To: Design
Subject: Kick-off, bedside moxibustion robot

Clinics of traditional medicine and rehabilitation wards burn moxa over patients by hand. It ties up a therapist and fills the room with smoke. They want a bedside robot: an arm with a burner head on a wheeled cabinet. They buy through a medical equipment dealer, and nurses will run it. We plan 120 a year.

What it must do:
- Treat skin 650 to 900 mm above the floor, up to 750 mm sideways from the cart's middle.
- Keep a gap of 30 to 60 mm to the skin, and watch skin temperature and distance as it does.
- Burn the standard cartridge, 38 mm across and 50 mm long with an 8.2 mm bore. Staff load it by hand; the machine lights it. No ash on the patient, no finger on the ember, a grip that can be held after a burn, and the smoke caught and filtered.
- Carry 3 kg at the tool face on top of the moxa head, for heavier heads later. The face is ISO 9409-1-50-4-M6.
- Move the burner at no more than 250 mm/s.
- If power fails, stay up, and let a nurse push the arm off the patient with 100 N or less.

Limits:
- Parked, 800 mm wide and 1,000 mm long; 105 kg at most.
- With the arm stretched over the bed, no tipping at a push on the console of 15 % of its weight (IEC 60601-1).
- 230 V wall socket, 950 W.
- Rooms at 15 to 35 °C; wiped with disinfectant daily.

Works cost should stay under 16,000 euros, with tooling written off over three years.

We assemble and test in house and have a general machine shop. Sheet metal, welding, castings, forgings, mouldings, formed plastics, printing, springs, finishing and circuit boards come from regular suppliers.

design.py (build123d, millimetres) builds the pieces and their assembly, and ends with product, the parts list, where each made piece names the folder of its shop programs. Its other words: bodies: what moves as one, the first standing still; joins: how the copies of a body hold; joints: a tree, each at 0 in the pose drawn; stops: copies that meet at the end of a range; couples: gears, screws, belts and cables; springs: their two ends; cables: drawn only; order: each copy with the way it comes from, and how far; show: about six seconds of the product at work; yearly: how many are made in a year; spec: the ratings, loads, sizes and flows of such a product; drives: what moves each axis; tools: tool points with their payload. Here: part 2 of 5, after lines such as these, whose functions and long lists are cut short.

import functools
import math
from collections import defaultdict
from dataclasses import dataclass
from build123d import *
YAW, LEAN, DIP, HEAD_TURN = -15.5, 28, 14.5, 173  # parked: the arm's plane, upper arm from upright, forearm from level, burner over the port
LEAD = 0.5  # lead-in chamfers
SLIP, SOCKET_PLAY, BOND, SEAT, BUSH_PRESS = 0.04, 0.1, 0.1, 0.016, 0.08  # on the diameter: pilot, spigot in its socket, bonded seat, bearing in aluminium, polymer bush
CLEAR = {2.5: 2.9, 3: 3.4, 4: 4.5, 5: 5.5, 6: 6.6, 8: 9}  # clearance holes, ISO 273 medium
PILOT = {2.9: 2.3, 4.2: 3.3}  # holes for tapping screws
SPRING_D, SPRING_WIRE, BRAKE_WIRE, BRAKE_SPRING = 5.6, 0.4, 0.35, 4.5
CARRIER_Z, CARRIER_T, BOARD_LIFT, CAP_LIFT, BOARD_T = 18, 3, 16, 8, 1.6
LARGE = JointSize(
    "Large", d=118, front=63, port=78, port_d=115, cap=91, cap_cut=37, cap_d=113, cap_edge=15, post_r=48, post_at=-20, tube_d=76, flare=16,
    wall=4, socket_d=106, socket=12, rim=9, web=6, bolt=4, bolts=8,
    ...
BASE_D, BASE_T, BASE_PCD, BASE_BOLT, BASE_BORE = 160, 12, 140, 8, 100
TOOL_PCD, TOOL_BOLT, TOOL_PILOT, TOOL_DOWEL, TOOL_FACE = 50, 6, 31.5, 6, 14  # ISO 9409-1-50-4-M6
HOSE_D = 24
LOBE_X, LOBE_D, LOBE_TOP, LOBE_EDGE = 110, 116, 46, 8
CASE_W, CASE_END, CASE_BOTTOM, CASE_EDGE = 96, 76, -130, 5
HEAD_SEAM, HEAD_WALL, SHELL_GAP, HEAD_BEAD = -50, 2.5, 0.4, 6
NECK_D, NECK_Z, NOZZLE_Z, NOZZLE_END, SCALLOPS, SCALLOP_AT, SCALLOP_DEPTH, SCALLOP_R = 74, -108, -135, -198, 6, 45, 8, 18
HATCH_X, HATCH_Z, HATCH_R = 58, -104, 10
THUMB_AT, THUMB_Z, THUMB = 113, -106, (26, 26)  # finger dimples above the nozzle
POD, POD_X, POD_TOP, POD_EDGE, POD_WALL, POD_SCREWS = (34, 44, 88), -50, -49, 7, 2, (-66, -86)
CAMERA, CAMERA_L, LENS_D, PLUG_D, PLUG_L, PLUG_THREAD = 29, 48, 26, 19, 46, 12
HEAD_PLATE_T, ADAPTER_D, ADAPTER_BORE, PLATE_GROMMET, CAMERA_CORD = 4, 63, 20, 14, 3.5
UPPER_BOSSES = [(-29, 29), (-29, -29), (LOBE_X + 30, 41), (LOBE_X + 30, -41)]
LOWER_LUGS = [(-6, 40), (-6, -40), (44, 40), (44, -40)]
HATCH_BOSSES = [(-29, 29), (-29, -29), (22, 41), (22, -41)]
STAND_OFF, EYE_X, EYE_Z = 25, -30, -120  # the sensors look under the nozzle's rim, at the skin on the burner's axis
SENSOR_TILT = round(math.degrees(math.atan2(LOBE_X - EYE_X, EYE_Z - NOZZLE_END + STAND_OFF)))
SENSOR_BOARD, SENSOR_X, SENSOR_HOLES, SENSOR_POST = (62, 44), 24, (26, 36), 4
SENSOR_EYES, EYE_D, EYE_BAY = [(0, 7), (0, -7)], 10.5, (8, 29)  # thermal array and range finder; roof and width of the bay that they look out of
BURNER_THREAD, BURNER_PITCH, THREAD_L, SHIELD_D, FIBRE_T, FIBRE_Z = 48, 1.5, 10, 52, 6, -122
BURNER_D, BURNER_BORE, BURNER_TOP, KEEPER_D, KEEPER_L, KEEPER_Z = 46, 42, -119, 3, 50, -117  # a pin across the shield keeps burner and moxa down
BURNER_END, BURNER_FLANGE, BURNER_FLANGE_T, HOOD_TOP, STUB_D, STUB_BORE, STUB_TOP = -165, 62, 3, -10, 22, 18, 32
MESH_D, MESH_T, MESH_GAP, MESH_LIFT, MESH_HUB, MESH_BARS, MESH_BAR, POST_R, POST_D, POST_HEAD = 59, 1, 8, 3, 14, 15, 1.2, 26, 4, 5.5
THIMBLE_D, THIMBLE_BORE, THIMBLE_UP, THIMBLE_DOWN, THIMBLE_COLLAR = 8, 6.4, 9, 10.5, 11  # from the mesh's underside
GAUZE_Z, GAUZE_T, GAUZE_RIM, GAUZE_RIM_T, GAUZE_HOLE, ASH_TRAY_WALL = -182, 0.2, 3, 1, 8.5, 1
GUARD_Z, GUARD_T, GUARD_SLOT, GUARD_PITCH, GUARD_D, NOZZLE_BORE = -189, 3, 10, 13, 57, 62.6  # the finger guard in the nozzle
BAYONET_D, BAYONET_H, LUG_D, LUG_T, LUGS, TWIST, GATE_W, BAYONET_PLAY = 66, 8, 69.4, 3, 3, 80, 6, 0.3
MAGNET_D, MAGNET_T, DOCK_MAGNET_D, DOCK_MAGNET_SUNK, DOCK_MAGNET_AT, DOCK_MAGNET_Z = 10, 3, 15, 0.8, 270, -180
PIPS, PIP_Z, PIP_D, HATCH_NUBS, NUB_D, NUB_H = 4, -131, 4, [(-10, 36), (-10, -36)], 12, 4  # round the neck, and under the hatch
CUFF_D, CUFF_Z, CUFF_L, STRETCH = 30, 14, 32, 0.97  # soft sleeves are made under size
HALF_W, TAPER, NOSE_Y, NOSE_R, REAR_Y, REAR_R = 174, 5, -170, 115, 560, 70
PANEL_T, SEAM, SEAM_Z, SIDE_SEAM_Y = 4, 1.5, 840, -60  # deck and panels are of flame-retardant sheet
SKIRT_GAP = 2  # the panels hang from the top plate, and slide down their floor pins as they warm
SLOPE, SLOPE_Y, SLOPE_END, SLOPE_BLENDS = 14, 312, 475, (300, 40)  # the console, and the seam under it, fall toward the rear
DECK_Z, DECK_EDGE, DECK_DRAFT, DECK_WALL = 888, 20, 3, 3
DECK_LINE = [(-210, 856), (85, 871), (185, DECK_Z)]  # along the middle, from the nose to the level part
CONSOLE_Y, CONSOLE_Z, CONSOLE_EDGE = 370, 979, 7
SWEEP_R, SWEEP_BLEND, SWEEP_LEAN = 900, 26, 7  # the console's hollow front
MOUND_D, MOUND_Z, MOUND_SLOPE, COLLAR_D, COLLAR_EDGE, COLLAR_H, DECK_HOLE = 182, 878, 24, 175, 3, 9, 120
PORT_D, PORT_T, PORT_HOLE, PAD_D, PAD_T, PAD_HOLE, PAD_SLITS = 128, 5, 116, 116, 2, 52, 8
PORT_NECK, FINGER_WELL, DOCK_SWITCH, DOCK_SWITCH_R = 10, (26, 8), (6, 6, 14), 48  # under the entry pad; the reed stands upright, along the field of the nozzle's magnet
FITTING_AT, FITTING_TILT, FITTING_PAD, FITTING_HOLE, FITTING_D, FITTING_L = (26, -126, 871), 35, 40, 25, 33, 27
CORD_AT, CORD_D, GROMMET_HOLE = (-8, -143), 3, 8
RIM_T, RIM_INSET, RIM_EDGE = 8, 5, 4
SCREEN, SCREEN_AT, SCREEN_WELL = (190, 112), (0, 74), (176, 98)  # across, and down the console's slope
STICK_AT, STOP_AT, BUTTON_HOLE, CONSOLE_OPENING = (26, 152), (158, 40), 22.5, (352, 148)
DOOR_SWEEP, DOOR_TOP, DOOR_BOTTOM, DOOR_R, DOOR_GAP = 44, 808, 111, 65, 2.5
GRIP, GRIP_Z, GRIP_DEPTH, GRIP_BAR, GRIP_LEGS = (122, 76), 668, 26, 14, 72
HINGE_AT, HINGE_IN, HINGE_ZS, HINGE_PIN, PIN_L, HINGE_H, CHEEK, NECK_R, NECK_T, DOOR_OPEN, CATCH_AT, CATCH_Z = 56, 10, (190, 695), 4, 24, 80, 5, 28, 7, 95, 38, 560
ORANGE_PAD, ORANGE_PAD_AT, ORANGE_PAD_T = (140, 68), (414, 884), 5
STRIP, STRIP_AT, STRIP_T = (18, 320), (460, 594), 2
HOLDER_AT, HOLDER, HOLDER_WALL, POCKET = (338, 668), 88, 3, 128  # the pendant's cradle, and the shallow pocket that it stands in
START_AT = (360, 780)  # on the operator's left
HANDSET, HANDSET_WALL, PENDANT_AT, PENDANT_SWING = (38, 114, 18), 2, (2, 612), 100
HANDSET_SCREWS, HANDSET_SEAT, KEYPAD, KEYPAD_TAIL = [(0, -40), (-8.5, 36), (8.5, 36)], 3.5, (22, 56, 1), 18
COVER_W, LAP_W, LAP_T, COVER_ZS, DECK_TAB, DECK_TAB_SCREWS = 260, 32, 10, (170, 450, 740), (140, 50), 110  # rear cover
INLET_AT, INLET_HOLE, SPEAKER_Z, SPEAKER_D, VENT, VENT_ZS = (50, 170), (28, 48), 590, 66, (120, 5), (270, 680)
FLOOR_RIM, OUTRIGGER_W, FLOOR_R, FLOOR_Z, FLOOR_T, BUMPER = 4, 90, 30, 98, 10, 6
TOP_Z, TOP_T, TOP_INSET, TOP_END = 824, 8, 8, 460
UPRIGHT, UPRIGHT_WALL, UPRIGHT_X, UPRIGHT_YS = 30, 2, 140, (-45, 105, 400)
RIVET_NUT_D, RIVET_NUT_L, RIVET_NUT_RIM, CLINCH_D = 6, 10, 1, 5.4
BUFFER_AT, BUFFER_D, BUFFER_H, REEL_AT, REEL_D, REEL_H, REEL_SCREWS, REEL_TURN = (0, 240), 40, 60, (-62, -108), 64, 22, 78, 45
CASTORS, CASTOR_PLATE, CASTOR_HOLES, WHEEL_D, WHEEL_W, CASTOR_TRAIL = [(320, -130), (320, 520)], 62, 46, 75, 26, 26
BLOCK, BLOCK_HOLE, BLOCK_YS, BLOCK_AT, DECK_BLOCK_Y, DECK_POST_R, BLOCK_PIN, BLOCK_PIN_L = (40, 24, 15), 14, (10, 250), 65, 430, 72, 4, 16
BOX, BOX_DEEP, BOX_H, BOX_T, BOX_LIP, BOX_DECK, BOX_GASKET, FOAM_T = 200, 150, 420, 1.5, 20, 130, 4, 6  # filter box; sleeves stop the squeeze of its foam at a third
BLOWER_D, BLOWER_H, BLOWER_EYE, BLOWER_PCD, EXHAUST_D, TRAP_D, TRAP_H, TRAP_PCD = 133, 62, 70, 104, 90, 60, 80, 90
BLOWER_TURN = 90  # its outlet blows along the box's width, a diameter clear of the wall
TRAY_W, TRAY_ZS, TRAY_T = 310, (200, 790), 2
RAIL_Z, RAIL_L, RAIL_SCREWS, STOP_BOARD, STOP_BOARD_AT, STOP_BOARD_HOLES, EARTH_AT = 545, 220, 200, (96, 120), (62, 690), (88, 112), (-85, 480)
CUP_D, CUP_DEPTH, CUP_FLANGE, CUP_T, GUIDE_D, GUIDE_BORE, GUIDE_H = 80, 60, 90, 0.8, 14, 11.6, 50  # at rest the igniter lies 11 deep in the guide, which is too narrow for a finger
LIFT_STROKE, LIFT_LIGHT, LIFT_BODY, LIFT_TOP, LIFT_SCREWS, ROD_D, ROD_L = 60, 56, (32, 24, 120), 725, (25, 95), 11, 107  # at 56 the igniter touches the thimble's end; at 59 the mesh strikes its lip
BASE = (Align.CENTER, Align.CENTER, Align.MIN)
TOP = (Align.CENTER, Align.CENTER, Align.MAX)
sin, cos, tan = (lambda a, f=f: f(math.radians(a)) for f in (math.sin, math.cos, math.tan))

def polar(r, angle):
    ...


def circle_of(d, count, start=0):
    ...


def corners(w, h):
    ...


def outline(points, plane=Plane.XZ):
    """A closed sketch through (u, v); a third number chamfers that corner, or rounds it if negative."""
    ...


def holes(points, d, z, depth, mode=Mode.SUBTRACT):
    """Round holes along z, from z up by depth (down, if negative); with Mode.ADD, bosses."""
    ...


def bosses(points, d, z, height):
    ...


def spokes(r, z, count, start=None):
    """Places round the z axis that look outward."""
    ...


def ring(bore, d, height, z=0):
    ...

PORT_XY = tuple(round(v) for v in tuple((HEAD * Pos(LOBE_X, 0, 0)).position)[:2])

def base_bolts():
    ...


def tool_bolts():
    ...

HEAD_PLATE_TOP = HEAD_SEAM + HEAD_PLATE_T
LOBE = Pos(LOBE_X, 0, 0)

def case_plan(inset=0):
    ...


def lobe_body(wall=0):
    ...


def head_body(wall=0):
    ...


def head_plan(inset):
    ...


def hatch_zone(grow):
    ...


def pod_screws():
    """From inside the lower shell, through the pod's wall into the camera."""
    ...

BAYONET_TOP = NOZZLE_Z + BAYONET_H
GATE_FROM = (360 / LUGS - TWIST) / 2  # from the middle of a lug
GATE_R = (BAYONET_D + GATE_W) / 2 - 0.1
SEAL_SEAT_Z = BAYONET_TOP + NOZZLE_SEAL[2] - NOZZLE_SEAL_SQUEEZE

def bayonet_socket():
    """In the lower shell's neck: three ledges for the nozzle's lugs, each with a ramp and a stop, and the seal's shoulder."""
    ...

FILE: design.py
def make_lower_shell():
    with BuildPart() as room:
        add(head_body(HEAD_WALL))
        holes(LOWER_LUGS, 12, HEAD_SEAM, -4)
        holes(HATCH_BOSSES, 11, HATCH_Z, 12)
        with Locations(*pod_screws()):
            Cylinder(5, 3, align=TOP, mode=Mode.SUBTRACT)
    with BuildPart() as dimples:
        for side in (1, -1):
            with BuildSketch(Plane(LOBE * Rot(0, 0, side * THUMB_AT) * Pos(0, 0, THUMB_Z) * Rot(0, 90, 0))):
                RectangleRounded(*THUMB, 7)
            extrude(amount=NECK_D / 2 + 9)
        add(LOBE * lobe_body(1.2), mode=Mode.SUBTRACT)
        extrude(Pos(0, 0, CASE_BOTTOM) * case_plan(-0.5), -CASE_BOTTOM, mode=Mode.SUBTRACT)
    with BuildPart() as part:
        add(head_body())
        extrude(Pos(0, 0, HEAD_SEAM) * head_plan(-0.8), -HEAD_BEAD)
        with Locations((POD_X, 0, sum(POD_SCREWS) / 2)):
            Box(8, POD[1] - 2 * POD_EDGE, 36, align=(Align.MIN, Align.CENTER, Align.CENTER))
        add([room.part, dimples.part, hatch_zone(SHELL_GAP)], mode=Mode.SUBTRACT)
        split(bisect_by=Plane.XY.offset(HEAD_SEAM), keep=Keep.BOTTOM)
        holes([(LOBE_X, 0)], NECK_D - 3, NOZZLE_Z, SEAL_SEAT_Z - NOZZLE_Z)
        add(LOBE * bayonet_socket())
        with Locations(*[LOBE * place for place in spokes(NECK_D / 2, PIP_Z, PIPS)]):
            Cylinder(PIP_D / 2, 1.6)
        holes(LOWER_LUGS, CLEAR[3], HEAD_SEAM, -4)
        holes(HATCH_BOSSES, PILOT[2.9], HATCH_Z, 12)
        with Locations(*pod_screws()):
            Cylinder(CLEAR[3] / 2, 8, align=TOP, mode=Mode.SUBTRACT)
    return part.part


SENSORS = Pos(EYE_X, 0, EYE_Z) * Rot(0, -SENSOR_TILT, 0)


def sensor_holes():
    return [(SENSOR_X + x, y) for x, y in corners(*SENSOR_HOLES)]


def eye_bay(wall=0):
    """The wedge in the hatch's underside out of which the sensors look."""
    with BuildPart() as bay:
        with Locations(SENSORS * Pos(EYE_BAY[0] + wall, 0, wall - SENSOR_POST - 2)):
            Box(60, EYE_BAY[1] + 2 * wall, 60, align=(Align.MAX, Align.CENTER, Align.MAX))
    return bay.part


def sensor_stand():
    """Two ribs on the hatch's floor, with the posts of the slanted board."""
    low, high = ((SENSORS * Pos(x, 0, -SENSOR_POST)).position for x in (0, SENSOR_X + SENSOR_HOLES[0] / 2 + 5))
    with BuildPart() as stand:
        for side in (1, -1):
            rib = outline([(low.X, CASE_BOTTOM), (low.X, low.Z), (high.X, high.Z), (high.X + 5, high.Z), (high.X + 5, CASE_BOTTOM)])
            extrude(Pos(0, side * SENSOR_HOLES[1] / 2, 0) * rib, 4, both=True)
        with Locations(*[SENSORS * Pos(x, y, 0) for x, y in sensor_holes()]):
            Cylinder(3.5, SENSOR_POST + 1, align=TOP)
            Cylinder(PILOT[2.9] / 2, 9, align=TOP, mode=Mode.SUBTRACT)
    return stand.part


def make_sensor_hatch():
    with BuildPart() as room:
        add(head_body(HEAD_WALL))
        holes(HATCH_BOSSES, 11, CASE_BOTTOM, 40)
        add(eye_bay(2), mode=Mode.SUBTRACT)
    with BuildPart() as part:
        add(head_body())
        add(room.part, mode=Mode.SUBTRACT)
        add(hatch_zone(-SHELL_GAP), mode=Mode.INTERSECT)
        bosses(HATCH_BOSSES, 7, HATCH_Z + SHELL_GAP, -2)
        holes(HATCH_BOSSES, 6.2, HATCH_Z - 2.5, -30)
        holes(HATCH_BOSSES, CLEAR[3], HATCH_Z - 3, 4)
        with Locations(*[(x, y, CASE_BOTTOM) for x, y in HATCH_NUBS]):
            Cone(NUB_D / 2 - NUB_H, NUB_D / 2, NUB_H, align=TOP)
        add(sensor_stand())
        add(eye_bay(), mode=Mode.SUBTRACT)
        with Locations(*[SENSORS * Pos(x, y, 0) for x, y in SENSOR_EYES]):
            Cylinder(EYE_D / 2, SENSOR_POST + 3, align=TOP, mode=Mode.SUBTRACT)
    return part.part


def make_sensor_board():
    with BuildPart() as part:
        with BuildSketch():
            RectangleRounded(*SENSOR_BOARD, 3)
        extrude(amount=BOARD_T)
        holes(corners(*SENSOR_HOLES), 3.2, 0, BOARD_T)
    return part.part


POD_MID = POD_X - POD_WALL - CAMERA / 2


def make_camera_pod():
    length, width, height = POD
    with BuildPart() as part:
        with BuildSketch(Plane.XY.offset(POD_TOP)):
            with Locations((POD_X - length / 2, 0)):
                RectangleRounded(length, width, POD_EDGE)
        extrude(amount=-height)
        fillet(part.edges().group_by(Axis.Z)[-1], 4)
        fillet(part.edges().group_by(Axis.Z)[0], 1.5)
        with BuildSketch(Plane.XY.offset(POD_TOP - POD_WALL - 1)):
            with Locations((POD_X - length / 2, 0)):
                RectangleRounded(length - 2 * POD_WALL, width - 2 * POD_WALL, POD_EDGE - POD_WALL)
        extrude(amount=-height, mode=Mode.SUBTRACT)
        holes([(POD_MID, 0)], PLUG_THREAD + 1, POD_TOP, -5)
        with Locations(*pod_screws()):
            Cylinder(CLEAR[3] / 2, 8, align=TOP, mode=Mode.SUBTRACT)
    return part.part


CAMERA_TOP = POD_TOP - POD_WALL - 1


def make_camera():
    with BuildPart() as part:
        with BuildSketch(Plane.XY.offset(CAMERA_TOP)):
            with Locations((POD_MID, 0)):
                RectangleRounded(CAMERA, CAMERA, 2)
        extrude(amount=-CAMERA_L)
        bosses([(POD_MID, 0)], LENS_D, CAMERA_TOP - CAMERA_L, POD_TOP - POD[2] + 2 - CAMERA_TOP + CAMERA_L)
        holes([(POD_MID, 0)], PLUG_THREAD, CAMERA_TOP, -8)
        with Locations(*pod_screws()):
            Cylinder(1.5, 13, align=TOP, mode=Mode.SUBTRACT)
    return part.part


def make_camera_plug():
    r = PLUG_D / 2
    with BuildPart() as part:
        revolve(outline([(0, -9), (PLUG_THREAD / 2, -9), (PLUG_THREAD / 2, 0), (r, 0, 1), (r, 9, 1), (r - 2, 9), (r - 2, 12), (r, 12), (r, PLUG_L - 14), (r - 3, PLUG_L - 8), (r - 4, PLUG_L + 14), (0, PLUG_L + 14)]), Axis.Z)
    return part.part


def make_head_adapter():
    r, pilot, bore = ADAPTER_D / 2, (TOOL_PILOT - SLIP) / 2, ADAPTER_BORE / 2
    with BuildPart() as part:
        revolve(outline([(bore, HEAD_PLATE_TOP, LEAD), (r, HEAD_PLATE_TOP, LEAD), (r, 0, LEAD), (pilot, 0), (pilot, 4, LEAD), (bore, 4, LEAD)]), Axis.Z)
        holes(tool_bolts(), CLEAR[TOOL_BOLT], 0, HEAD_PLATE_TOP)
        holes([(TOOL_PCD / 2, 0)], TOOL_DOWEL, 0, HEAD_PLATE_TOP)
    return part.part


HEAD_LEAD = (58, -22)  # way for the camera's lead


def make_head_plate():
    with BuildPart() as part:
        with BuildSketch():
            add(head_plan(HEAD_WALL + 0.4))
        extrude(amount=HEAD_PLATE_T)
        holes([(LOBE_X, 0)], BURNER_THREAD + 0.4, 0, HEAD_PLATE_T)
        holes([(0, 0), HEAD_LEAD], PLATE_GROMMET, 0, HEAD_PLATE_T)
        holes(tool_bolts(), CLEAR[TOOL_BOLT], 0, HEAD_PLATE_T)
        holes(UPPER_BOSSES, CLEAR[3], 0, HEAD_PLATE_T)
        holes(LOWER_LUGS, 3, 0, HEAD_PLATE_T)
    return part.part


THREAD_CORE, THREAD_RELIEF = BURNER_THREAD - 1.6, 3


def make_smoke_hood():
    """Clamps the head plate against the heat shield, and leads the smoke into the hose."""
    r, thread, bore, tip = SHIELD_D / 2, BURNER_THREAD / 2, BURNER_BORE / 2, HEAD_SEAM - THREAD_L
    neck = HOOD_TOP + 18
    with BuildPart() as part:
        revolve(outline([(bore, tip), (thread, tip, 1), (thread, HEAD_PLATE_TOP - THREAD_RELIEF), (thread - 1.2, HEAD_PLATE_TOP - THREAD_RELIEF), (thread - 1.2, HEAD_PLATE_TOP), (r + 3, HEAD_PLATE_TOP),
                         (r + 3, HEAD_PLATE_TOP + 6, LEAD), (thread, HEAD_PLATE_TOP + 6), (thread, HOOD_TOP + 1), (STUB_D / 2, neck + 2), (STUB_D / 2, STUB_TOP, 1), (STUB_BORE / 2, STUB_TOP),
                         (STUB_BORE / 2, neck), (bore, HOOD_TOP)]), Axis.Z)
    return part.part


def keeper_holes():
    return spokes(SHIELD_D / 2, KEEPER_Z, 2)


def make_heat_shield():
    r, thread, core, deep = SHIELD_D / 2, BURNER_THREAD / 2, THREAD_CORE / 2, THREAD_L + 3
    with BuildPart() as part:
        revolve(outline([(core, NOZZLE_Z, 0.8), (r, NOZZLE_Z, 0.3), (r, HEAD_SEAM, 0.3), (thread, HEAD_SEAM), (thread, HEAD_SEAM - deep), (core, HEAD_SEAM - deep)]), Axis.Z)
        with Locations(*keeper_holes()):
            Cylinder(KEEPER_D / 2, r, align=TOP, mode=Mode.SUBTRACT)
    return part.part


MESH_STOP = BURNER_END - MESH_GAP + MESH_LIFT  # the lip that the mesh strikes
MESH_Z = BURNER_END - MESH_GAP - MESH_T
BURNER_LIP = BURNER_D - 1


def guide_posts():
    return circle_of(2 * POST_R, 3, 80)


def make_burner():
    """Stands on the ash tray and shuts it; its top slides into the heat shield."""
    r, lip, bore, rim = BURNER_D / 2, BURNER_LIP / 2, BURNER_BORE / 2, BURNER_END + BURNER_FLANGE_T
    with BuildPart() as part:
        revolve(outline([(bore, MESH_STOP), (lip, MESH_STOP), (lip, BURNER_END), (BURNER_FLANGE / 2, BURNER_END), (BURNER_FLANGE / 2, rim), (r, rim), (r, BURNER_TOP, 0.8), (bore, BURNER_TOP, LEAD)]), Axis.Z)
        holes(guide_posts(), CLEAR[POST_D], BURNER_END, BURNER_FLANGE_T)
    return part.part


DOCK_MAGNET = spokes(NECK_D / 2 - MAGNET_T - DOCK_MAGNET_SUNK, DOCK_MAGNET_Z, 1, DOCK_MAGNET_AT)[0]


def guard_slots():
    """The y of each slot of the finger guard, and the x of its ends' centres."""
    return [(y, math.sqrt(((GUARD_D - GUARD_SLOT) / 2 - 0.5) ** 2 - y ** 2)) for y in (-GUARD_PITCH, 0, GUARD_PITCH)]


def nozzle_blank():
    r, top, bore, neck, lug, guard = NECK_D / 2, NOZZLE_Z - SHELL_GAP, NOZZLE_BORE / 2, BAYONET_D / 2, BAYONET_TOP - LUG_T, GUARD_Z + GUARD_T
    pilot = GUARD_SLOT / 2 - 0.5
    with BuildPart() as part:
        revolve(outline([(bore, BAYONET_TOP, 0.3), (LUG_D / 2, BAYONET_TOP, LEAD), (LUG_D / 2, lug), (neck, lug), (neck, top), (r, top), (r, NOZZLE_END, 0.6), (r - HEAD_WALL, NOZZLE_END), (r - HEAD_WALL, GUARD_Z),
                         (pilot, GUARD_Z), (pilot, guard), (GUARD_D / 2, guard), (GUARD_D / 2, GAUZE_Z), (bore, GAUZE_Z)]), Axis.Z)
    return part.part


def make_nozzle():
    """The cool grip and finger guard. It carries ash tray and burner, and hangs in the lower shell by a bayonet."""
    gate = CenterArc((0, 0), GATE_R, GATE_FROM, TWIST)
    with BuildPart() as part:
        add(nozzle_blank())
        with Locations(*spokes(NECK_D / 2 + 1, NOZZLE_END + SCALLOP_DEPTH - SCALLOP_R, SCALLOPS, SCALLOP_AT)):
            Cylinder(SCALLOP_R, 10, align=TOP, mode=Mode.SUBTRACT)
        with BuildSketch(Plane.XY.offset(GUARD_Z)):
            for y, x in guard_slots():
                SlotCenterPoint((0, y), (x, y), GUARD_SLOT)
        extrude(amount=GUARD_T, mode=Mode.SUBTRACT)
        with BuildSketch(Plane.XY.offset(BAYONET_TOP)):
            with PolarLocations(0, LUGS):
                SlotArc(gate, GATE_W)
        extrude(amount=-LUG_T - 1, mode=Mode.SUBTRACT)
        with Locations(DOCK_MAGNET):
            Cylinder((DOCK_MAGNET_D + 2 * BOND) / 2, 5, align=BASE, mode=Mode.SUBTRACT)
    return part.part


def make_ash_tray():
    """The wall of the tray, whose floor is the gauze. It holds 20 cm3, the ash of one cartridge."""
    return ring(BURNER_FLANGE - 2 * ASH_TRAY_WALL, BURNER_FLANGE, BURNER_END - GAUZE_Z - GAUZE_RIM_T)


def make_ash_gauze():
    """Passes air and radiant heat, and holds ash back."""
    r, eye, low, high = BURNER_FLANGE / 2, GAUZE_HOLE / 2, (GAUZE_RIM_T - GAUZE_T) / 2, (GAUZE_RIM_T + GAUZE_T) / 2
    with BuildPart() as part:
        add(ring(2 * eye, 2 * r, high - low, low))
        add([ring(2 * eye, 2 * (eye + GAUZE_RIM), GAUZE_RIM_T), ring(2 * (r - GAUZE_RIM), 2 * r, GAUZE_RIM_T)])
    return part.part


def make_guard_mesh():
    """The grate on which the moxa burns, inside the ash tray."""
    with BuildPart() as part:
        with BuildSketch():
            Circle(MESH_D / 2)
            Circle(BURNER_BORE / 2 - 1, mode=Mode.SUBTRACT)
            Circle(MESH_HUB / 2)
            with PolarLocations(MESH_HUB / 2 - 1, MESH_BARS, 12):
                Rectangle((BURNER_BORE - MESH_HUB) / 2 + 1, MESH_BAR, align=(Align.MIN, Align.CENTER))
        extrude(amount=MESH_T)
        holes(guide_posts(), 3.2, 0, MESH_T)
        holes([(0, 0)], THIMBLE_D + 0.2, 0, MESH_T)
    return part.part


def make_glow_thimble():
    """Stands in the moxa's bore. The igniter enters it from below and brings it to 500 C in half a minute; being shut, it lets no ash out."""
    r, bore, collar = THIMBLE_D / 2, THIMBLE_BORE / 2, THIMBLE_COLLAR / 2
    with BuildPart() as part:
        revolve(outline([(bore, -THIMBLE_DOWN, 0.3), (r, -THIMBLE_DOWN), (r, -1), (collar, -1), (collar, 0), (r, 0), (r, THIMBLE_UP, 0.8), (0, THIMBLE_UP), (0, THIMBLE_UP - 1), (bore, THIMBLE_UP - 1)]), Axis.Z)
    return part.part


def make_guide_post():
    """z = 0 is the shoulder that stands on the mesh."""
    r, neck = POST_D / 2, MESH_GAP + BURNER_FLANGE_T
    with BuildPart() as part:
        revolve(outline([(0, -5), (1.5, -5, 0.3), (1.5, -0.9), (1.1, -0.9), (1.1, 0), (r, 0), (r, neck), (POST_HEAD / 2, neck), (POST_HEAD / 2, neck + 2), (0, neck + 2)]), Axis.Z)
    return part.part


def make_mesh_spring():
    return ring(SPRING_D - 2 * SPRING_WIRE, SPRING_D, MESH_GAP)


def make_hose_cuff():
    r, step, grip = CUFF_D / 2, STUB_TOP - CUFF_Z, STRETCH * STUB_D / 2
    with BuildPart() as part:
        revolve(outline([(grip, 0), (r, 0, 1), (r, CUFF_L, 1), (HOSE_D / 2 + 0.1, CUFF_L), (HOSE_D / 2 + 0.1, step + 2), (STUB_BORE / 2, step + 2), (STUB_BORE / 2, step), (grip, step)]), Axis.Z)
    return part.part


# ---------------------------------------------------------------- Cabinet skin
def half_width(y, inset=0):
    return HALF_W + y * tan(TAPER) - inset / cos(TAPER)


NOSE_C = (half_width(NOSE_Y + NOSE_R, NOSE_R), NOSE_Y + NOSE_R)  # middles of the corner radii, on the right
REAR_C = (half_width(REAR_Y - REAR_R, REAR_R), REAR_Y - REAR_R)
FLOOR_TOP = FLOOR_Z + FLOOR_T
SKIRT_Z = FLOOR_TOP + SKIRT_GAP
REAR_SEAM_Z = SEAM_Z - (SLOPE_END - SLOPE_Y) * tan(SLOPE)


def plan(inset=0, z=0):
    front, rear = NOSE_Y + inset, REAR_Y - inset
    a, b = half_width(front, inset), half_width(rear, inset)
    return Pos(0, 0, z) * outline([(-a, front, inset - NOSE_R), (a, front, inset - NOSE_R), (b, rear, inset - REAR_R), (-b, rear, inset - REAR_R)], Plane.XY)


def on_side(side, y, z, inset=0):
    """A place on the right (1) or left (-1) side: its z looks out, its y up."""
    return Pos(side * half_width(y), y, z) * Rot(0, 0, side * (90 - TAPER)) * Rot(90, 0, 0) * Pos(0, 0, -inset)


def on_nose(angle, z, inset=0):
    """A place on a front corner, so many degrees round from the front; negative on the left."""
    return Pos(math.copysign(NOSE_C[0], angle), NOSE_C[1], z) * Rot(0, 0, angle) * Rot(90, 0, 0) * Pos(0, 0, NOSE_R - inset)


def on_front(x, z, inset=0):
    return Pos(x, NOSE_Y + inset, z) * Rot(90, 0, 0)


def on_rear(x, z, inset=0):
    return Pos(x, REAR_Y - inset, z) * Rot(0, 0, 180) * Rot(90, 0, 0)


CONSOLE = Pos(0, CONSOLE_Y, CONSOLE_Z) * Rot(-SLOPE, 0, 0)
FITTING = Pos(*FITTING_AT) * Rot(FITTING_TILT, 0, 0)
SWEEP_Y = CONSOLE_Y - SWEEP_R


def under_seam(lift):
    z, rear = SEAM_Z + lift, REAR_SEAM_Z + lift
    with BuildPart() as zone:
        extrude(outline([(2 * NOSE_Y, 0), (2 * NOSE_Y, z), (SLOPE_Y, z, -SLOPE_BLENDS[0]), (SLOPE_END, rear, -SLOPE_BLENDS[1]), (2 * REAR_Y, rear), (2 * REAR_Y, 0)], Plane.YZ), 2 * HALF_W, both=True)
    return zone.part


@functools.cache
def deck_body(wall=0, low=REAR_SEAM_Z - 10):
    """The deck as a solid; with its wall taken off, the room inside and the forming tool."""
    lean, high = tan(SWEEP_LEAN), CONSOLE_Z + 60
    wall_r = lambda z: SWEEP_R + wall + (z - CONSOLE_Z) * lean
    nose, foot, knee = [(y - SWEEP_Y, z - wall) for y, z in DECK_LINE]
    with BuildPart() as body:
        extrude(plan(wall + (low - SEAM_Z) * tan(DECK_DRAFT), low), high - low - 5, dir=(0, 0, 1), taper=DECK_DRAFT)
        sweep = outline([nose, (*foot, -300 - wall), (*knee, wall - 200), (wall_r(DECK_Z - wall), DECK_Z - wall, -SWEEP_BLEND - wall), (wall_r(high), high), (nose[0], high)])
        revolve(Pos(0, SWEEP_Y, 0) * Rot(0, 0, 30) * sweep, Axis((0, SWEEP_Y, 0), (0, 0, 1)), 120, mode=Mode.SUBTRACT)
        tops = [f for f in body.faces() if f.bounding_box().min.Z > low + 1]
        sides = [f for f in body.faces() if f not in tops]
        fillet([e for f in tops for e in f.edges() if e.bounding_box().min.Z < high - 6 and any(e in s.edges() for s in sides)], DECK_EDGE - wall)
        split(bisect_by=Plane(CONSOLE).offset(-wall), keep=Keep.BOTTOM)
        fillet(body.faces().filter_by(Plane(CONSOLE)).edges(), CONSOLE_EDGE - wall)
        r, z, fall = MOUND_D / 2 - wall * tan(MOUND_SLOPE / 2), MOUND_Z - wall, 24
        revolve(outline([(0, z), (r, z, wall - 8), (r + fall / tan(MOUND_SLOPE), z - fall), (r + fall / tan(MOUND_SLOPE), z - fall - 5), (0, z - fall - 5)]), Axis.Z)
        r = FITTING_PAD / 2 - wall * tan(25)
        boss = outline([(0, -wall), (r, -wall, wall - 4), (r + 22 * tan(40), -wall - 22), (0, -wall - 22)])
        with BuildPart() as seat:
            revolve(FITTING * boss, Axis(FITTING))
            extrude(plan(DECK_EDGE, low), high - low, dir=(0, 0, 1), mode=Mode.INTERSECT)
        add(seat.part)
    return body.part


def deck_posts():
    return circle_of(2 * DECK_POST_R, 2, 90)


def console_opening():
    half, front, rear = CONSOLE_OPENING[0] / 2, CONSOLE_Y + 19, CONSOLE_Y + 19 + CONSOLE_OPENING[1]
    return outline([(-half, front, -14), (half, front, -14), (half, rear, -55), (-half, rear, -55)], Plane.XY)


def make_deck():
    with BuildPart() as part:
        add(deck_body())
        add([deck_body(DECK_WALL), under_seam(SEAM / 2)], mode=Mode.SUBTRACT)
        holes([(0, 0)], DECK_HOLE, SEAM_Z, 60)
        holes([PORT_XY], PORT_HOLE, SEAM_Z, 60)
        holes(deck_posts(), CLEAR[4], SEAM_Z, 60)
        holes([CORD_AT], GROMMET_HOLE, SEAM_Z, 60)
        extrude(Pos(0, 0, DECK_Z) * console_opening(), 150, dir=(0, 0, 1), mode=Mode.SUBTRACT)
        with Locations(FITTING):
            Cylinder(FITTING_HOLE / 2, 12, mode=Mode.SUBTRACT)
    return part.part


def rim_plan():
    inset = RIM_INSET + (CONSOLE_Z - SEAM_Z) * tan(DECK_DRAFT) - 1
    length = (REAR_Y - inset - CONSOLE_Y) / cos(SLOPE)
    with BuildSketch() as sketch:
        a, b = half_width(CONSOLE_Y - 40, inset), half_width(REAR_Y - inset, inset)
        add(outline([(-a, -40), (a, -40), (b, length, inset - REAR_R), (-b, length, inset - REAR_R)], Plane.XY))
        with Locations((0, 2 - SWEEP_R)):
            Circle(SWEEP_R, mode=Mode.SUBTRACT)
        fillet(sketch.vertices().sort_by(Axis.Y)[:2], DECK_EDGE - 2)
    return sketch.sketch


def make_console_rim():
    with BuildPart() as part:
        extrude(rim_plan(), RIM_T, dir=(0, 0, 1))
        fillet(part.edges().group_by(Axis.Z)[-1], RIM_EDGE)
        with BuildSketch(Plane.XY.offset(RIM_T)):
            with Locations(SCREEN_AT):
                RectangleRounded(SCREEN[0] + 0.6, SCREEN[1] + 0.6, 6)
        extrude(amount=-3, mode=Mode.SUBTRACT)
        with BuildSketch():
            with Locations(SCREEN_AT):
                RectangleRounded(SCREEN_WELL[0] + 1, SCREEN_WELL[1] + 1, 6)
        extrude(amount=RIM_T, mode=Mode.SUBTRACT)
        holes([STICK_AT, STOP_AT], BUTTON_HOLE, 0, RIM_T)
    return part.part


def make_base_collar():
    r, bore = COLLAR_D / 2, LARGE.port_d / 2 + 0.4
    with BuildPart() as part:
        revolve(outline([(bore, -5), (DECK_HOLE / 2 - 0.4, -5, LEAD), (DECK_HOLE / 2 - 0.4, 0), (bore + 7, 0), (bore + 7, 3), (r - 9, 3), (r - 9, 0), (r, 0), (r, COLLAR_EDGE, -2), (bore + 3, COLLAR_H), (bore, COLLAR_H)]), Axis.Z)
    return part.part


CUP_SEAT = PORT_T - PAD_T - CUP_T  # above the deck


DOCK_AT = YAW + HEAD_TURN + DOCK_MAGNET_AT
DOCK_SWITCH_PLACE = Rot(0, 0, DOCK_AT) * Pos(DOCK_SWITCH_R, 0, 0.5)


def make_port_ring():
    r, bore, neck, seat = PORT_D / 2, CUP_D / 2 + 1.5, PORT_HOLE / 2 - 0.4, PORT_T - PAD_T
    with BuildPart() as part:
        revolve(outline([(bore, 0), (r - 1.5, 0), (r, 2.5), (r, PORT_T, -1.5), (PAD_D / 2 + 0.3, PORT_T), (PAD_D / 2 + 0.3, seat),
                         (CUP_FLANGE / 2 + 1.3, seat), (CUP_FLANGE / 2 + 1.3, CUP_SEAT), (bore, CUP_SEAT, 1)]), Axis.Z)
        split(bisect_by=Plane(Rot(0, 0, -6) * Pos(0, neck - 1, 0) * Rot(9, 0, 0)), keep=Keep.TOP)  # clears the foot of the console's blend
        revolve(outline([(bore, -PORT_NECK), (neck, -PORT_NECK, LEAD), (neck, 1), (bore, 1)]), Axis.Z)
        with BuildSketch(Plane.XY.offset(-FINGER_WELL[1])):  # two wells, for finger and thumb under the ash cup's flange
            Circle(neck - 1.5)
            Rectangle(FINGER_WELL[0], PORT_D, rotation=DOCK_AT, mode=Mode.INTERSECT)
        extrude(amount=FINGER_WELL[1] + seat, mode=Mode.SUBTRACT)
        with Locations(DOCK_SWITCH_PLACE):
            Box(DOCK_SWITCH[0] + 0.6, DOCK_SWITCH[1] + 0.6, 2 * PORT_NECK, align=TOP, mode=Mode.SUBTRACT)
    return part.part


def make_dock_switch():
    with BuildPart() as part:
        Box(*DOCK_SWITCH, align=TOP)
    return part.part


def make_entry_pad():
    with BuildPart() as part:
        with BuildSketch():
            Circle(PAD_D / 2)
            Circle(PAD_HOLE / 2, mode=Mode.SUBTRACT)
            with PolarLocations(PAD_HOLE / 2 + 6, PAD_SLITS):
                SlotCenterToCenter(20, 1.5, mode=Mode.SUBTRACT)
        extrude(amount=PAD_T)
    return part.part


@functools.cache
def wall_band():
    """All the panels as one wall, up to the deck's seam."""
    with BuildPart() as wall:
        extrude(plan(0, SKIRT_Z), SEAM_Z, dir=(0, 0, 1))
        extrude(plan(PANEL_T), 2 * SEAM_Z, dir=(0, 0, 1), mode=Mode.SUBTRACT)
        add(under_seam(-SEAM / 2), mode=Mode.INTERSECT)
    return wall.part


def side_seam(side, shift):
    """The plane of the upright seam; it looks toward the rear."""
    return Plane((side * half_width(SIDE_SEAM_Y), SIDE_SEAM_Y, 0), z_dir=(side * sin(TAPER), cos(TAPER), 0)).offset(shift)


HOLDER_W = HANDSET[0] + 1 + 2 * HOLDER_WALL


def pocket_plan(grow):
    """y runs up from the holder's bottom."""
    with BuildSketch() as sketch:
        with Locations((0, POCKET / 2)):
            RectangleRounded(HOLDER_W + 2 * grow, POCKET + 2 * grow, HOLDER_W / 2 - 2 + grow)
    return sketch.sketch


def side_opening(side):
    """Place and outline of the one opening in a side panel: for the start button, or for the holder."""
    return (START_AT, Circle(BUTTON_HOLE / 2, mode=Mode.PRIVATE)) if side > 0 else (HOLDER_AT, pocket_plan(0.3))


def side_panel(side):
    spot, opening = side_opening(side)
    with BuildPart() as part:
        add(wall_band())
        split(bisect_by=Plane((side * (COVER_W + SEAM) / 2, 0, 0), z_dir=(side, 0, 0)), keep=Keep.TOP)
        split(bisect_by=side_seam(side, SEAM / 2), keep=Keep.TOP)
        extrude(on_side(side, *spot) * opening, 2 * PANEL_T, both=True, mode=Mode.SUBTRACT)
    return part.part


NOSE_MID_R = NOSE_R - PANEL_T / 2
DOOR_HALF = NOSE_C[0] + math.radians(DOOR_SWEEP) * NOSE_MID_R  # measured along the bent sheet


def door_edge(grow, inset):
    """The door's outline, wrapped round the nose."""
    half, top, r = DOOR_HALF + grow, DOOR_TOP + grow, DOOR_R + grow
    at = lambda s, z: on_nose(math.copysign(max(math.degrees((abs(s) - NOSE_C[0]) / NOSE_MID_R), 1e-9), s), z, inset).position
    with BuildLine() as line:
        for side in (1, -1):
            ThreePointArc(*[at(side * (NOSE_C[0] + (half - r - NOSE_C[0]) * k / 2), top) for k in range(3)])
            Spline(*[at(side * (half - r + r * sin(a)), top - r + r * cos(a)) for a in range(0, 91, 6)])
            Line(at(side * half, 0), at(side * half, top - r))
        Line(at(-NOSE_C[0], top), at(NOSE_C[0], top))
    return line.wire()


def cut_for_door(grow):
    """The nose of the wall, parted along the door's outline: the door first."""
    with BuildPart() as nose:
        add(wall_band())
        split(bisect_by=Plane.XZ.offset(-SIDE_SEAM_Y - 3), keep=Keep.TOP)
        for side in (1, -1):
            with Locations(on_side(side, SIDE_SEAM_Y, SEAM_Z / 2) * Pos(side * (20 - SEAM / 2), 0, 0)):
                Box(40, 2 * SEAM_Z, 20, mode=Mode.SUBTRACT)
    knife = Shell.make_loft([door_edge(grow, -3), door_edge(grow, PANEL_T + 3)], ruled=True)
    return ShapeList(nose.solid().split(knife, keep=Keep.ALL)).sort_by(lambda s: s.bounding_box().size.X)


def grip_plan(grow=0):
    with BuildSketch() as sketch:
        RectangleRounded(GRIP[0] + 2 * grow, GRIP[1] + 2 * grow, GRIP[1] / 2 - 3 + grow)
    return sketch.sketch


def make_end_panel():
    with BuildPart() as part:
        add(cut_for_door(DOOR_GAP)[-1])
    return part.part


def make_door():
    with BuildPart() as part:
        add(cut_for_door(0)[0])
        split(bisect_by=Plane.XY.offset(DOOR_BOTTOM), keep=Keep.TOP)
        extrude(on_front(0, GRIP_Z) * grip_plan(0.3), 10, both=True, mode=Mode.SUBTRACT)
    return part.part


def front_slab(inset):
    """What lies inside the skin by inset, in the grip's own coordinates."""
    with BuildPart() as slab:
        extrude(on_front(0, GRIP_Z).inverse() * plan(inset, GRIP_Z), GRIP[1], both=True)
    return slab.part


def grip_legs():
    return [(-GRIP_LEGS / 2, 0), (GRIP_LEGS / 2, 0)]


def make_grip_bowl():
    with BuildPart() as flange:
        extrude(Pos(0, 0, -PANEL_T - 4) * grip_plan(9), 5)
        add(front_slab(PANEL_T + 0.1), mode=Mode.INTERSECT)
    with BuildPart() as part:
        extrude(grip_plan(), -GRIP_DEPTH - 3)
        add(front_slab(0), mode=Mode.INTERSECT)
        add(flange.part)
        extrude(Pos(0, 0, 1) * grip_plan(-1), -9, taper=40, mode=Mode.SUBTRACT)
        extrude(grip_plan(-7), -GRIP_DEPTH, taper=5, mode=Mode.SUBTRACT)
        holes(grip_legs(), CLEAR[3], -GRIP_DEPTH, -3)
    return part.part


def make_grip_bar():
    half = GRIP[0] / 2 - 6
    with BuildPart() as part:
        with BuildSketch(Plane.XZ):
            with BuildLine():
                Polyline((-half, 1), (-half + 3, -7), (half - 3, -7), (half, 1))
                ThreePointArc((half, 1), (0, 5), (-half, 1))
            make_face()
        extrude(amount=GRIP_BAR / 2, both=True)
        fillet([e for e in part.edges() if e.geom_type == GeomType.CIRCLE], 2)
        bosses(grip_legs(), 10, -GRIP_DEPTH, GRIP_DEPTH - 6)
        holes(grip_legs(), PILOT[2.9], -GRIP_DEPTH, 12)
    return part.part


def make_orange_pad():
    with BuildPart() as part:
        with BuildSketch():
            RectangleRounded(*ORANGE_PAD, ORANGE_PAD[1] / 2 - 4)
        extrude(amount=ORANGE_PAD_T)
        fillet(part.edges().group_by(Axis.Z)[-1], ORANGE_PAD_T - 1)
    return part.part


def make_orange_strip():
    with BuildPart() as part:
        with BuildSketch():
            RectangleRounded(*STRIP, 5)
        extrude(amount=STRIP_T)
    return part.part


def handset_body(grow=0):
    width, length, thick = (v + 2 * grow for v in HANDSET)
    with BuildPart() as body:
        with BuildSketch():
            RectangleRounded(width, length, width / 2 - 2)
        extrude(amount=thick / 2, both=True)
        fillet(body.edges().group_by(Axis.Z)[0] + body.edges().group_by(Axis.Z)[-1], 7 + grow)
    return body.part

def handset_shell(keyed):
    """Half the pendant; the cord leaves toward +y, with a ferrule crimped on behind the wall. The half with the keypad (-z) takes the screws' heads."""
    with BuildPart() as room:
        add(handset_body(-HANDSET_WALL))
        holes(HANDSET_SCREWS, 9, -HANDSET[2], 2 * HANDSET[2])
    with BuildPart() as part:
        add(handset_body())
        add(room.part, mode=Mode.SUBTRACT)
        split(bisect_by=Plane.XY, keep=Keep.BOTTOM if keyed else Keep.TOP)
        with Locations(Pos(0, HANDSET[1] / 2, 0) * Rot(90, 0, 0)):
            Cylinder(CORD_D / 2 + 0.1, 10, mode=Mode.SUBTRACT)
        if keyed:
            holes(HANDSET_SCREWS, 6.2, -HANDSET_SEAT, -HANDSET[2])
            holes(HANDSET_SCREWS, CLEAR[3], 0, -HANDSET_SEAT)
            holes([(0, KEYPAD_TAIL)], 6, -HANDSET[2], HANDSET[2])
        else:
            holes(HANDSET_SCREWS, PILOT[2.9], 0, HANDSET[2] / 2 - HANDSET_WALL)
    return part.part


def make_keypad():
    with BuildPart() as part:
        with BuildSketch():
            RectangleRounded(*KEYPAD[:2], 6)
        extrude(amount=KEYPAD[2])
        bosses([(0, -16), (0, 0), (0, 16)], 11, KEYPAD[2], 0.5)
    return part.part


def make_holder():
    """A cradle for the pendant, bonded behind the panel by its flange: z out from the flange, y up from its bottom."""
    t, room, r = HOLDER_WALL, PANEL_T + HANDSET[2] + 2, HOLDER_W / 2 - 2  # either way round, the pendant slides past the panel's edge
    cradle = lambda inset, top: outline([(inset - HOLDER_W / 2, top), (inset - HOLDER_W / 2, inset, inset - r), (HOLDER_W / 2 - inset, inset, inset - r), (HOLDER_W / 2 - inset, top)], Plane.XY)
    with BuildPart() as part:
        extrude(cradle(0, HOLDER), room + t, dir=(0, 0, 1))
        extrude(cradle(t, POCKET), room, dir=(0, 0, 1), mode=Mode.SUBTRACT)
        extrude(cradle(t + 5, POCKET), room + t, dir=(0, 0, 1), mode=Mode.SUBTRACT)
        extrude(pocket_plan(8), -t)
        with Locations((0, POCKET / 2, 0)):  # a groove behind the keys
            Box(14, POCKET - 24, 1, align=TOP, mode=Mode.SUBTRACT)
    return part.part


def tab_screws():
    return [(side * DECK_TAB_SCREWS / 2, REAR_SEAM_Z - DECK_TAB[1] / 4) for side in (1, -1)]


def cover_screws():
    return [(side * (COVER_W / 2 - LAP_W / 4), z) for side in (1, -1) for z in COVER_ZS] + tab_screws()


def make_deck_tab():
    """Bonded inside the deck's rear skirt; the rear cover's top screws hold the deck down by it."""
    face, step, low, high = REAR_Y - PANEL_T, REAR_SEAM_Z + 1, REAR_SEAM_Z - DECK_TAB[1] / 2, REAR_SEAM_Z + DECK_TAB[1] / 2
    skirt = lambda z: (REAR_Y - DECK_WALL - BOND - (z - SEAM_Z) * tan(DECK_DRAFT), z)
    with BuildPart() as part:
        extrude(outline([skirt(high), skirt(step), (face, step), (face, low, 1), (face - LAP_T, low), (face - LAP_T, high)], Plane.YZ), DECK_TAB[0] / 2, both=True)
        with Locations(*[on_rear(x, z, PANEL_T) for x, z in tab_screws()]):
            Cylinder(PILOT[4.2] / 2, LAP_T, align=TOP, mode=Mode.SUBTRACT)
    return part.part


def vent_slots():
    return [(0, z + 11 * k) for z in VENT_ZS for k in range(8)]


def speaker_holes():
    return [(x, SPEAKER_Z + y) for x, y in [(0, 0), *circle_of(20, 6), *circle_of(40, 12)]]


def speaker_screws():
    return [(x, SPEAKER_Z + y) for x, y in circle_of(SPEAKER_D + 8, 2)]


def make_rear_cover():
    """Its outer face is z = 0; y is the height above the floor."""
    with BuildPart() as part:
        with BuildSketch():
            with Locations((0, SKIRT_Z)):
                Rectangle(COVER_W - SEAM, REAR_SEAM_Z - SEAM / 2 - SKIRT_Z, align=(Align.CENTER, Align.MIN))
            with Locations(*vent_slots()):
                SlotOverall(*VENT, mode=Mode.SUBTRACT)
            with Locations(INLET_AT):
                RectangleRounded(INLET_HOLE[0] + 0.4, INLET_HOLE[1] + 0.4, 1, mode=Mode.SUBTRACT)
        extrude(amount=-PANEL_T)
        holes(cover_screws() + speaker_screws() + inlet_screws(), CLEAR[4], 0, -PANEL_T)
        holes(speaker_holes(), 5, 0, -PANEL_T)
    return part.part


def inlet_screws():
    return [(INLET_AT[0] + side * (INLET_HOLE[0] / 2 + 7), INLET_AT[1]) for side in (1, -1)]


def make_lap_strip():
    """Bonded behind a side panel's rear edge; takes the cover's screws."""
    with BuildPart() as part:
        with BuildSketch():
            with Locations((0, (COVER_ZS[0] + COVER_ZS[-1]) / 2)):
                RectangleRounded(LAP_W, COVER_ZS[-1] - COVER_ZS[0] + 40, 4)
        extrude(amount=LAP_T)
        holes([(LAP_W / 4, z) for z in COVER_ZS], PILOT[4.2], 0, LAP_T)
    return part.part


def make_panel_block():
    """Its bonded face is y = 0; it stands inward along +y. Its hole drops over a pin, or takes a screw from above."""
    with BuildPart() as part:
        Box(*BLOCK, align=(Align.CENTER, Align.MIN, Align.MIN))
        holes([(0, BLOCK_HOLE)], CLEAR[4], 0, BLOCK[2])
    return part.part


NOSE_IN_R = NOSE_R - PANEL_T - 0.1


def arc_strip(start, end, depth, r=NOSE_IN_R):
    """A strip along the inside of a front corner, about that corner's middle; angles run from the front toward +x."""
    at = lambda radius, a: polar(radius, a - 90)
    with BuildSketch() as sketch:
        with BuildLine():
            for radius in (r, r - depth):
                ThreePointArc(at(radius, start), at(radius, (start + end) / 2), at(radius, end))
            for a in (start, end):
                Line(at(r, a), at(r - depth, a))
        make_face()
    return sketch.sketch


def make_corner_block():
    with BuildPart() as part:
        extrude(arc_strip(-9, 9, BLOCK[1]), BLOCK[2], dir=(0, 0, 1))
        holes([(0, BLOCK_HOLE - NOSE_IN_R)], CLEAR[4], 0, BLOCK[2])
    return part.part


PIVOT_Y, HUB_R = HINGE_IN - NOSE_R, HINGE_IN - PANEL_T - 0.6


def make_door_hinge():
    """A swan neck, bonded to the door. It swings round the end panel's edge, until its leg meets it."""
    leg, root = 183 - DOOR_OPEN, 196  # round the pivot
    at = lambda r, angle: Vector(0, PIVOT_Y) + polar(r, angle)
    with BuildPart() as part:
        with BuildSketch():
            with BuildLine():
                for r in (NECK_R - NECK_T / 2, NECK_R + NECK_T / 2):
                    ThreePointArc(at(r, leg), at(r, (leg + root) / 2), at(r, root))
                for angle in (leg, root):
                    Line(at(NECK_R - NECK_T / 2, angle), at(NECK_R + NECK_T / 2, angle))
            make_face()
            Circle(NOSE_IN_R - 1, mode=Mode.INTERSECT)
            add(arc_strip(-30, -14, 4))
            with Locations(at(NECK_R / 2, leg)):
                SlotCenterToCenter(NECK_R, NECK_T, leg)
            with Locations((0, PIVOT_Y)):
                Circle(HUB_R)
        extrude(amount=HINGE_H / 2, dir=(0, 0, 1), both=True)
        holes([(0, PIVOT_Y)], HINGE_PIN + 0.25, -HINGE_H / 2, HINGE_H)
    return part.part


def make_hinge_fork():
    with BuildPart() as part:
        with BuildSketch():
            add(arc_strip(-1, 15, 9))
            with Locations((0, PIVOT_Y)):
                Circle(HUB_R)
        extrude(amount=HINGE_H / 2 + CHEEK, dir=(0, 0, 1), both=True)
        holes([(0, PIVOT_Y)], 2 * HUB_R + 3, -HINGE_H / 2 - 0.3, HINGE_H + 0.6)
        holes([(0, PIVOT_Y)], HINGE_PIN + BOND, -HINGE_H, 2 * HINGE_H)
    return part.part


def make_door_stop():
    """Bonded inside the end panel on the left; its arm reaches behind the door and carries a magnet."""
    foot = DOOR_SWEEP + 3 - CATCH_AT
    with BuildPart() as part:
        with BuildSketch():
            add(arc_strip(-foot - 14, -foot, 12))
            add(arc_strip(-foot - 1, 5, 8, NOSE_IN_R - 4))
        extrude(amount=10, both=True)
        with Locations(Pos(0, 2 * MAGNET_T + 0.1 - NOSE_IN_R, 0) * Rot(90, 0, 0)):
            Cylinder(MAGNET_D / 2 + 0.1, 5, align=BASE, mode=Mode.SUBTRACT)
    return part.part


UNDER_TOP = TOP_Z - TOP_T
UPRIGHT_L = UNDER_TOP - FLOOR_TOP
BOX_FOOT = BOX / 2 + BOX_T + 11


def xy(place):
    return place.position.X, place.position.Y


def side_block(side, y, z, inset=PANEL_T + 0.1):
    return on_side(side, y, z, inset) * Rot(-90, 0, 0)


def corner_block(side, z):
    return Pos(side * NOSE_C[0], NOSE_C[1], z) * Rot(0, 0, side * BLOCK_AT)


def block_holes(ys):
    flat = [xy(side_block(side, y, 0) * Pos(0, BLOCK_HOLE, 0)) for side in (1, -1) for y in ys]
    return flat + [xy(corner_block(side, 0) * Pos(0, BLOCK_HOLE - NOSE_IN_R, 0)) for side in (1, -1)]


def deck_block(side):
    return side_block(side, DECK_BLOCK_Y, TOP_Z, DECK_WALL + 0.05)


def deck_block_holes():
    return [xy(deck_block(side) * Pos(0, BLOCK_HOLE, 0)) for side in (1, -1)]


def castors():
    return [(side * x, y) for x, y in CASTORS for side in (1, -1)]


def castor_holes():
    return [(x + u, y + v) for x, y in castors() for u, v in corners(CASTOR_HOLES, CASTOR_HOLES)]


def box_feet():
    return corners(2 * BOX_FOOT, 60)


def floor_slots():
    return [(0, y + 16 * k) for y, count in ((-64, 9), (450, 5)) for k in range(count)]


def floor_plan(grow=0):
    """The cabinet's outline, with an outrigger to each castor."""
    (_, front), (_, rear) = CASTORS
    a, b = (half_width(y, -FLOOR_RIM - grow) for y in (front, rear))
    with BuildSketch() as sketch:
        Polygon((-a, front), (a, front), (b, rear), (-b, rear), align=None)
        for x, y in CASTORS:
            SlotCenterPoint((0, y), (x, y), OUTRIGGER_W + 2 * grow)
        fillet([v for v in sketch.vertices() if front < v.Y < rear and abs(v.X) < b], FLOOR_R - grow)
    return sketch.sketch


def make_bumper():
    with BuildPart() as part:
        extrude(floor_plan(BUMPER), FLOOR_T)
        fillet(part.edges().filter_by(Axis.Z, reverse=True), FLOOR_T / 2 - 1)
        extrude(floor_plan(), FLOOR_T, mode=Mode.SUBTRACT)
    return part.part


def make_floor_plate():
    with BuildPart() as part:
        with BuildSketch():
            add(floor_plan())
            with Locations(*floor_slots()):
                SlotOverall(EXHAUST_D, 8, mode=Mode.SUBTRACT)
        extrude(amount=FLOOR_T)
        holes(castor_holes(), 6, 0, FLOOR_T)
        holes(box_feet(), 4, 0, FLOOR_T)
        holes([EARTH_AT], 5, 0, FLOOR_T)
        holes(block_holes((*BLOCK_YS, DECK_BLOCK_Y)), BLOCK_PIN, 0, FLOOR_T)
    return part.part


HOSE_WAY, HOSE_WAY_D, TOP_WINDOW, TOP_WINDOW_AT = (16, -114), 56, (110, 200), (-85, 260)
BRACKET_W, BRACKET_T, BRACKET_FOOT = 50, 2, 34


def bracket_screws():
    return [(x, LIFT_BODY[1] / 2 + 22) for x in (-15, 15)]


def hanger_screws():
    """Under the top plate: two for the cord reel, two for the lift's bracket."""
    return [(REEL_AT[0] + x, REEL_AT[1] + y) for x, y in circle_of(REEL_SCREWS, 2, REEL_TURN)] + [(PORT_XY[0] + x, PORT_XY[1] + y) for x, y in bracket_screws()]


def make_top_plate():
    with BuildPart() as part:
        with BuildSketch() as sketch:
            add(plan(TOP_INSET))
            split(bisect_by=Plane.XZ.offset(-TOP_END), keep=Keep.TOP)
            fillet(sketch.vertices().group_by(Axis.Y)[-1], 10)
            with Locations(TOP_WINDOW_AT):
                RectangleRounded(*TOP_WINDOW, 20, mode=Mode.SUBTRACT)
        extrude(amount=TOP_T, dir=(0, 0, 1))
        holes([(0, 0)], 50, 0, TOP_T)
        holes([HOSE_WAY], HOSE_WAY_D, 0, TOP_T)
        holes([PORT_XY], ROD_D + 8, 0, TOP_T)
        holes(base_bolts(), BASE_BOLT, 0, TOP_T)
        holes(circle_of(BASE_PCD, 2), 6, 0, TOP_T)
        holes([BUFFER_AT], 8, 0, TOP_T)
        holes(hanger_screws() + block_holes(BLOCK_YS), 4, 0, TOP_T)
        holes(deck_block_holes(), BLOCK_PIN, 0, TOP_T)
    return part.part


def tray_screws():
    return [(side * UPRIGHT_X, z) for side in (1, -1) for z in (TRAY_ZS[0] + 18, TRAY_ZS[1] - 18)]


def upright(drilled):
    with BuildPart() as part:
        with BuildSketch():
            RectangleRounded(UPRIGHT, UPRIGHT, 3)
            RectangleRounded(UPRIGHT - 2 * UPRIGHT_WALL, UPRIGHT - 2 * UPRIGHT_WALL, 3 - UPRIGHT_WALL, mode=Mode.SUBTRACT)
        extrude(amount=UPRIGHT_L)
        if drilled:
            with Locations(*[Pos(0, UPRIGHT / 2, z - FLOOR_TOP) * Rot(-90, 0, 0) for _, z in tray_screws()[:2]]):
                Cylinder(RIVET_NUT_D / 2, UPRIGHT_WALL, align=TOP, mode=Mode.SUBTRACT)
    return part.part


def make_castor_plate():
    with BuildPart() as part:
        with BuildSketch():
            RectangleRounded(CASTOR_PLATE, CASTOR_PLATE, 6)
        extrude(amount=-3)
        revolve(outline([(0, -3), (23, -3), (23, -9, -2), (6, -9), (6, -14.1), (9, -14.1), (9, -17), (0, -17)]), Axis.Z)
        holes(corners(CASTOR_HOLES, CASTOR_HOLES), CLEAR[6], 0, -3)
    return part.part


AXLE_Z = WHEEL_D / 2 - FLOOR_Z


def make_castor_fork():
    half = WHEEL_W / 2 + 1
    with BuildPart() as part:
        extrude(outline([(-22, -10), (24, -10), (CASTOR_TRAIL + 14, AXLE_Z - 10, -9), (CASTOR_TRAIL - 12, AXLE_Z - 10, -6)], Plane.YZ), half + 3, both=True)
        with Locations((0, 0, -14)):
            Box(2 * half, 2 * WHEEL_D, WHEEL_D, align=TOP, mode=Mode.SUBTRACT)
        bosses([(0, 0)], 46, -9.05, -4.95)
        with Locations(Pos(0, 22, -12) * Rot(-8, 0, 0)):  # brake pedal
            Box(2 * half - 2, 44, 3, align=(Align.CENTER, Align.MIN, Align.CENTER))
        holes([(0, 0)], 12.1, -9, -6)
        with Locations(Pos(0, CASTOR_TRAIL, AXLE_Z) * Rot(0, 90, 0)):
            Cylinder(4, 2 * half + 6)
    return part.part


def make_castor_wheel():
    half, r = WHEEL_W / 2, WHEEL_D / 2
    with BuildPart() as part:
        revolve(outline([(4.05, -half - 0.9), (9, -half - 0.9), (9, 3 - half), (r - 10, 3 - half), (r - 10, -half), (r, -half, -6), (r, half, -6), (r - 10, half), (r - 10, half - 3), (9, half - 3),
                         (9, half + 0.9), (4.05, half + 0.9)]), Axis.Z)
    return part.part


BOX_FRONT, BOX_LID = -BOX_DEEP / 2, BOX_H - 6  # face of the lips; top of the lid
BOX_COVER = (BOX + 2 * BOX_T + 2 * BOX_LIP, BOX_LID - BOX_DECK + 2 * BOX_LIP)
BOX_COVER_Z = (BOX_LID + BOX_DECK) / 2
BOX_LEAD = Pos(0, BOX_DEEP / 2 + BOX_T, BOX_DECK - BLOWER_H + 6) * Rot(-90, 0, 0)  # way for the blower's lead


def box_cover_screws():
    return corners(BOX + 2 * BOX_T + BOX_LIP + 2, BOX_COVER[1] - 90)


def bent_angle(u, v, t, plane):
    """Sheet of thickness t bent square on a radius t: legs u and v from its outer corner at the origin."""
    a, b = math.copysign(t, u), math.copysign(t, v)
    return outline([(0, 0, -2 * t), (u, 0), (u, b), (a, b, -t), (a, v), (0, v)], plane)


def make_filter_box():
    h, d, t, edge = BOX / 2, BOX_DEEP / 2, BOX_T, BOX_COVER[0] / 2
    half = [(edge, -d), (edge, t - d), (h + t, t - d, -t), (h + t, d + t, -2 * t)]
    inner = [(h, d, -t), (h, -d, -2 * t)]
    flip = lambda points: [(-p[0], *p[1:]) for p in reversed(points)]
    with BuildPart() as part:
        extrude(Pos(0, 0, 2 * t) * outline([*half, *flip(half), *flip(inner), *inner], Plane.XY), BOX_H - 2 * t, dir=(0, 0, 1))
        for side in (1, -1):
            extrude(Pos(side * h, 0, 0) * bent_angle(side * (BOX_LIP + t), 10, t, Plane.XZ), 45, both=True)
        holes(box_feet(), CLEAR[4], 0, t)
        with Locations(BOX_LEAD):
            Cylinder(GROMMET_HOLE / 2, t, align=TOP, mode=Mode.SUBTRACT)
        with Locations(*[Pos(x, BOX_FRONT, BOX_COVER_Z + z) * Rot(90, 0, 0) for x, z in box_cover_screws()]):
            Cylinder(CLINCH_D / 2, t, align=TOP, mode=Mode.SUBTRACT)
    return part.part


SHELF_W, SHELF_L = BOX - 0.2, BOX_DEEP - 0.1


def box_shelf(lip):
    """A plate across the filter box with its front edge bent up (lip > 0) or down; z = 0 is the outside of the bend."""
    with BuildPart() as part:
        extrude(Pos(0, BOX_FRONT, 0) * bent_angle(SHELF_L, lip, BOX_T, Plane.YZ), SHELF_W / 2, both=True)
        chamfer(part.edges().filter_by(Axis.Z).group_by(Axis.Y)[-1], 2)
    return part.part


def blower_screws():
    return circle_of(BLOWER_PCD, 3, 90 + BLOWER_TURN)


def make_box_deck():
    with BuildPart() as part:
        add(box_shelf(4 - BOX_DECK))
        holes([(0, 0)], BLOWER_EYE, 0, -BOX_T)
        holes(blower_screws(), CLEAR[4], 0, -BOX_T)
    return part.part


def make_box_lid():
    with BuildPart() as part:
        add(box_shelf(BOX_LIP + BOX_T))
        holes([(0, 0)], 40, 0, BOX_T)
        holes(circle_of(TRAP_PCD, 3, 90), CLINCH_D, 0, BOX_T)
    return part.part


def box_cover(thickness, open_middle):
    with BuildPart() as part:
        with BuildSketch():
            RectangleRounded(*BOX_COVER, 6)
            if open_middle:
                RectangleRounded(BOX + 6, BOX_COVER[1] - 2 * BOX_LIP + 6, 4, mode=Mode.SUBTRACT)
        extrude(amount=thickness)
        holes(box_cover_screws(), 8 if open_middle else 5, 0, thickness)
    return part.part


def filter_pack(height):
    with BuildPart() as part:
        Box(BOX - 8, BOX_DEEP - 8, height, align=BASE)
        Box(BOX - 32, BOX_DEEP - 32, 4, align=BASE, mode=Mode.SUBTRACT)
    return part.part


def make_blower():
    with BuildPart() as part:
        revolve(outline([(BLOWER_EYE / 2, 0), (BLOWER_D / 2, 0, -6), (BLOWER_D / 2, 14 - BLOWER_H, -6), (32, 14 - BLOWER_H), (32, -BLOWER_H, 2), (0, -BLOWER_H), (0, -30), (BLOWER_EYE / 2, -30)]), Axis.Z)
        with Locations(Pos(BLOWER_D / 2 - 22, 0, -24) * Rot(-90, 0, 0)):
            Cylinder(16, BLOWER_D / 2 + 6, align=BASE)
            Cylinder(13, BLOWER_D / 2 + 6, align=BASE, mode=Mode.SUBTRACT)
        holes(circle_of(BLOWER_PCD, 3, 90), 4, 0, -8)
    return part.part


TRAP_FLANGE, TRAP_SEAL, TRAP_CORD = 6, 25, 2
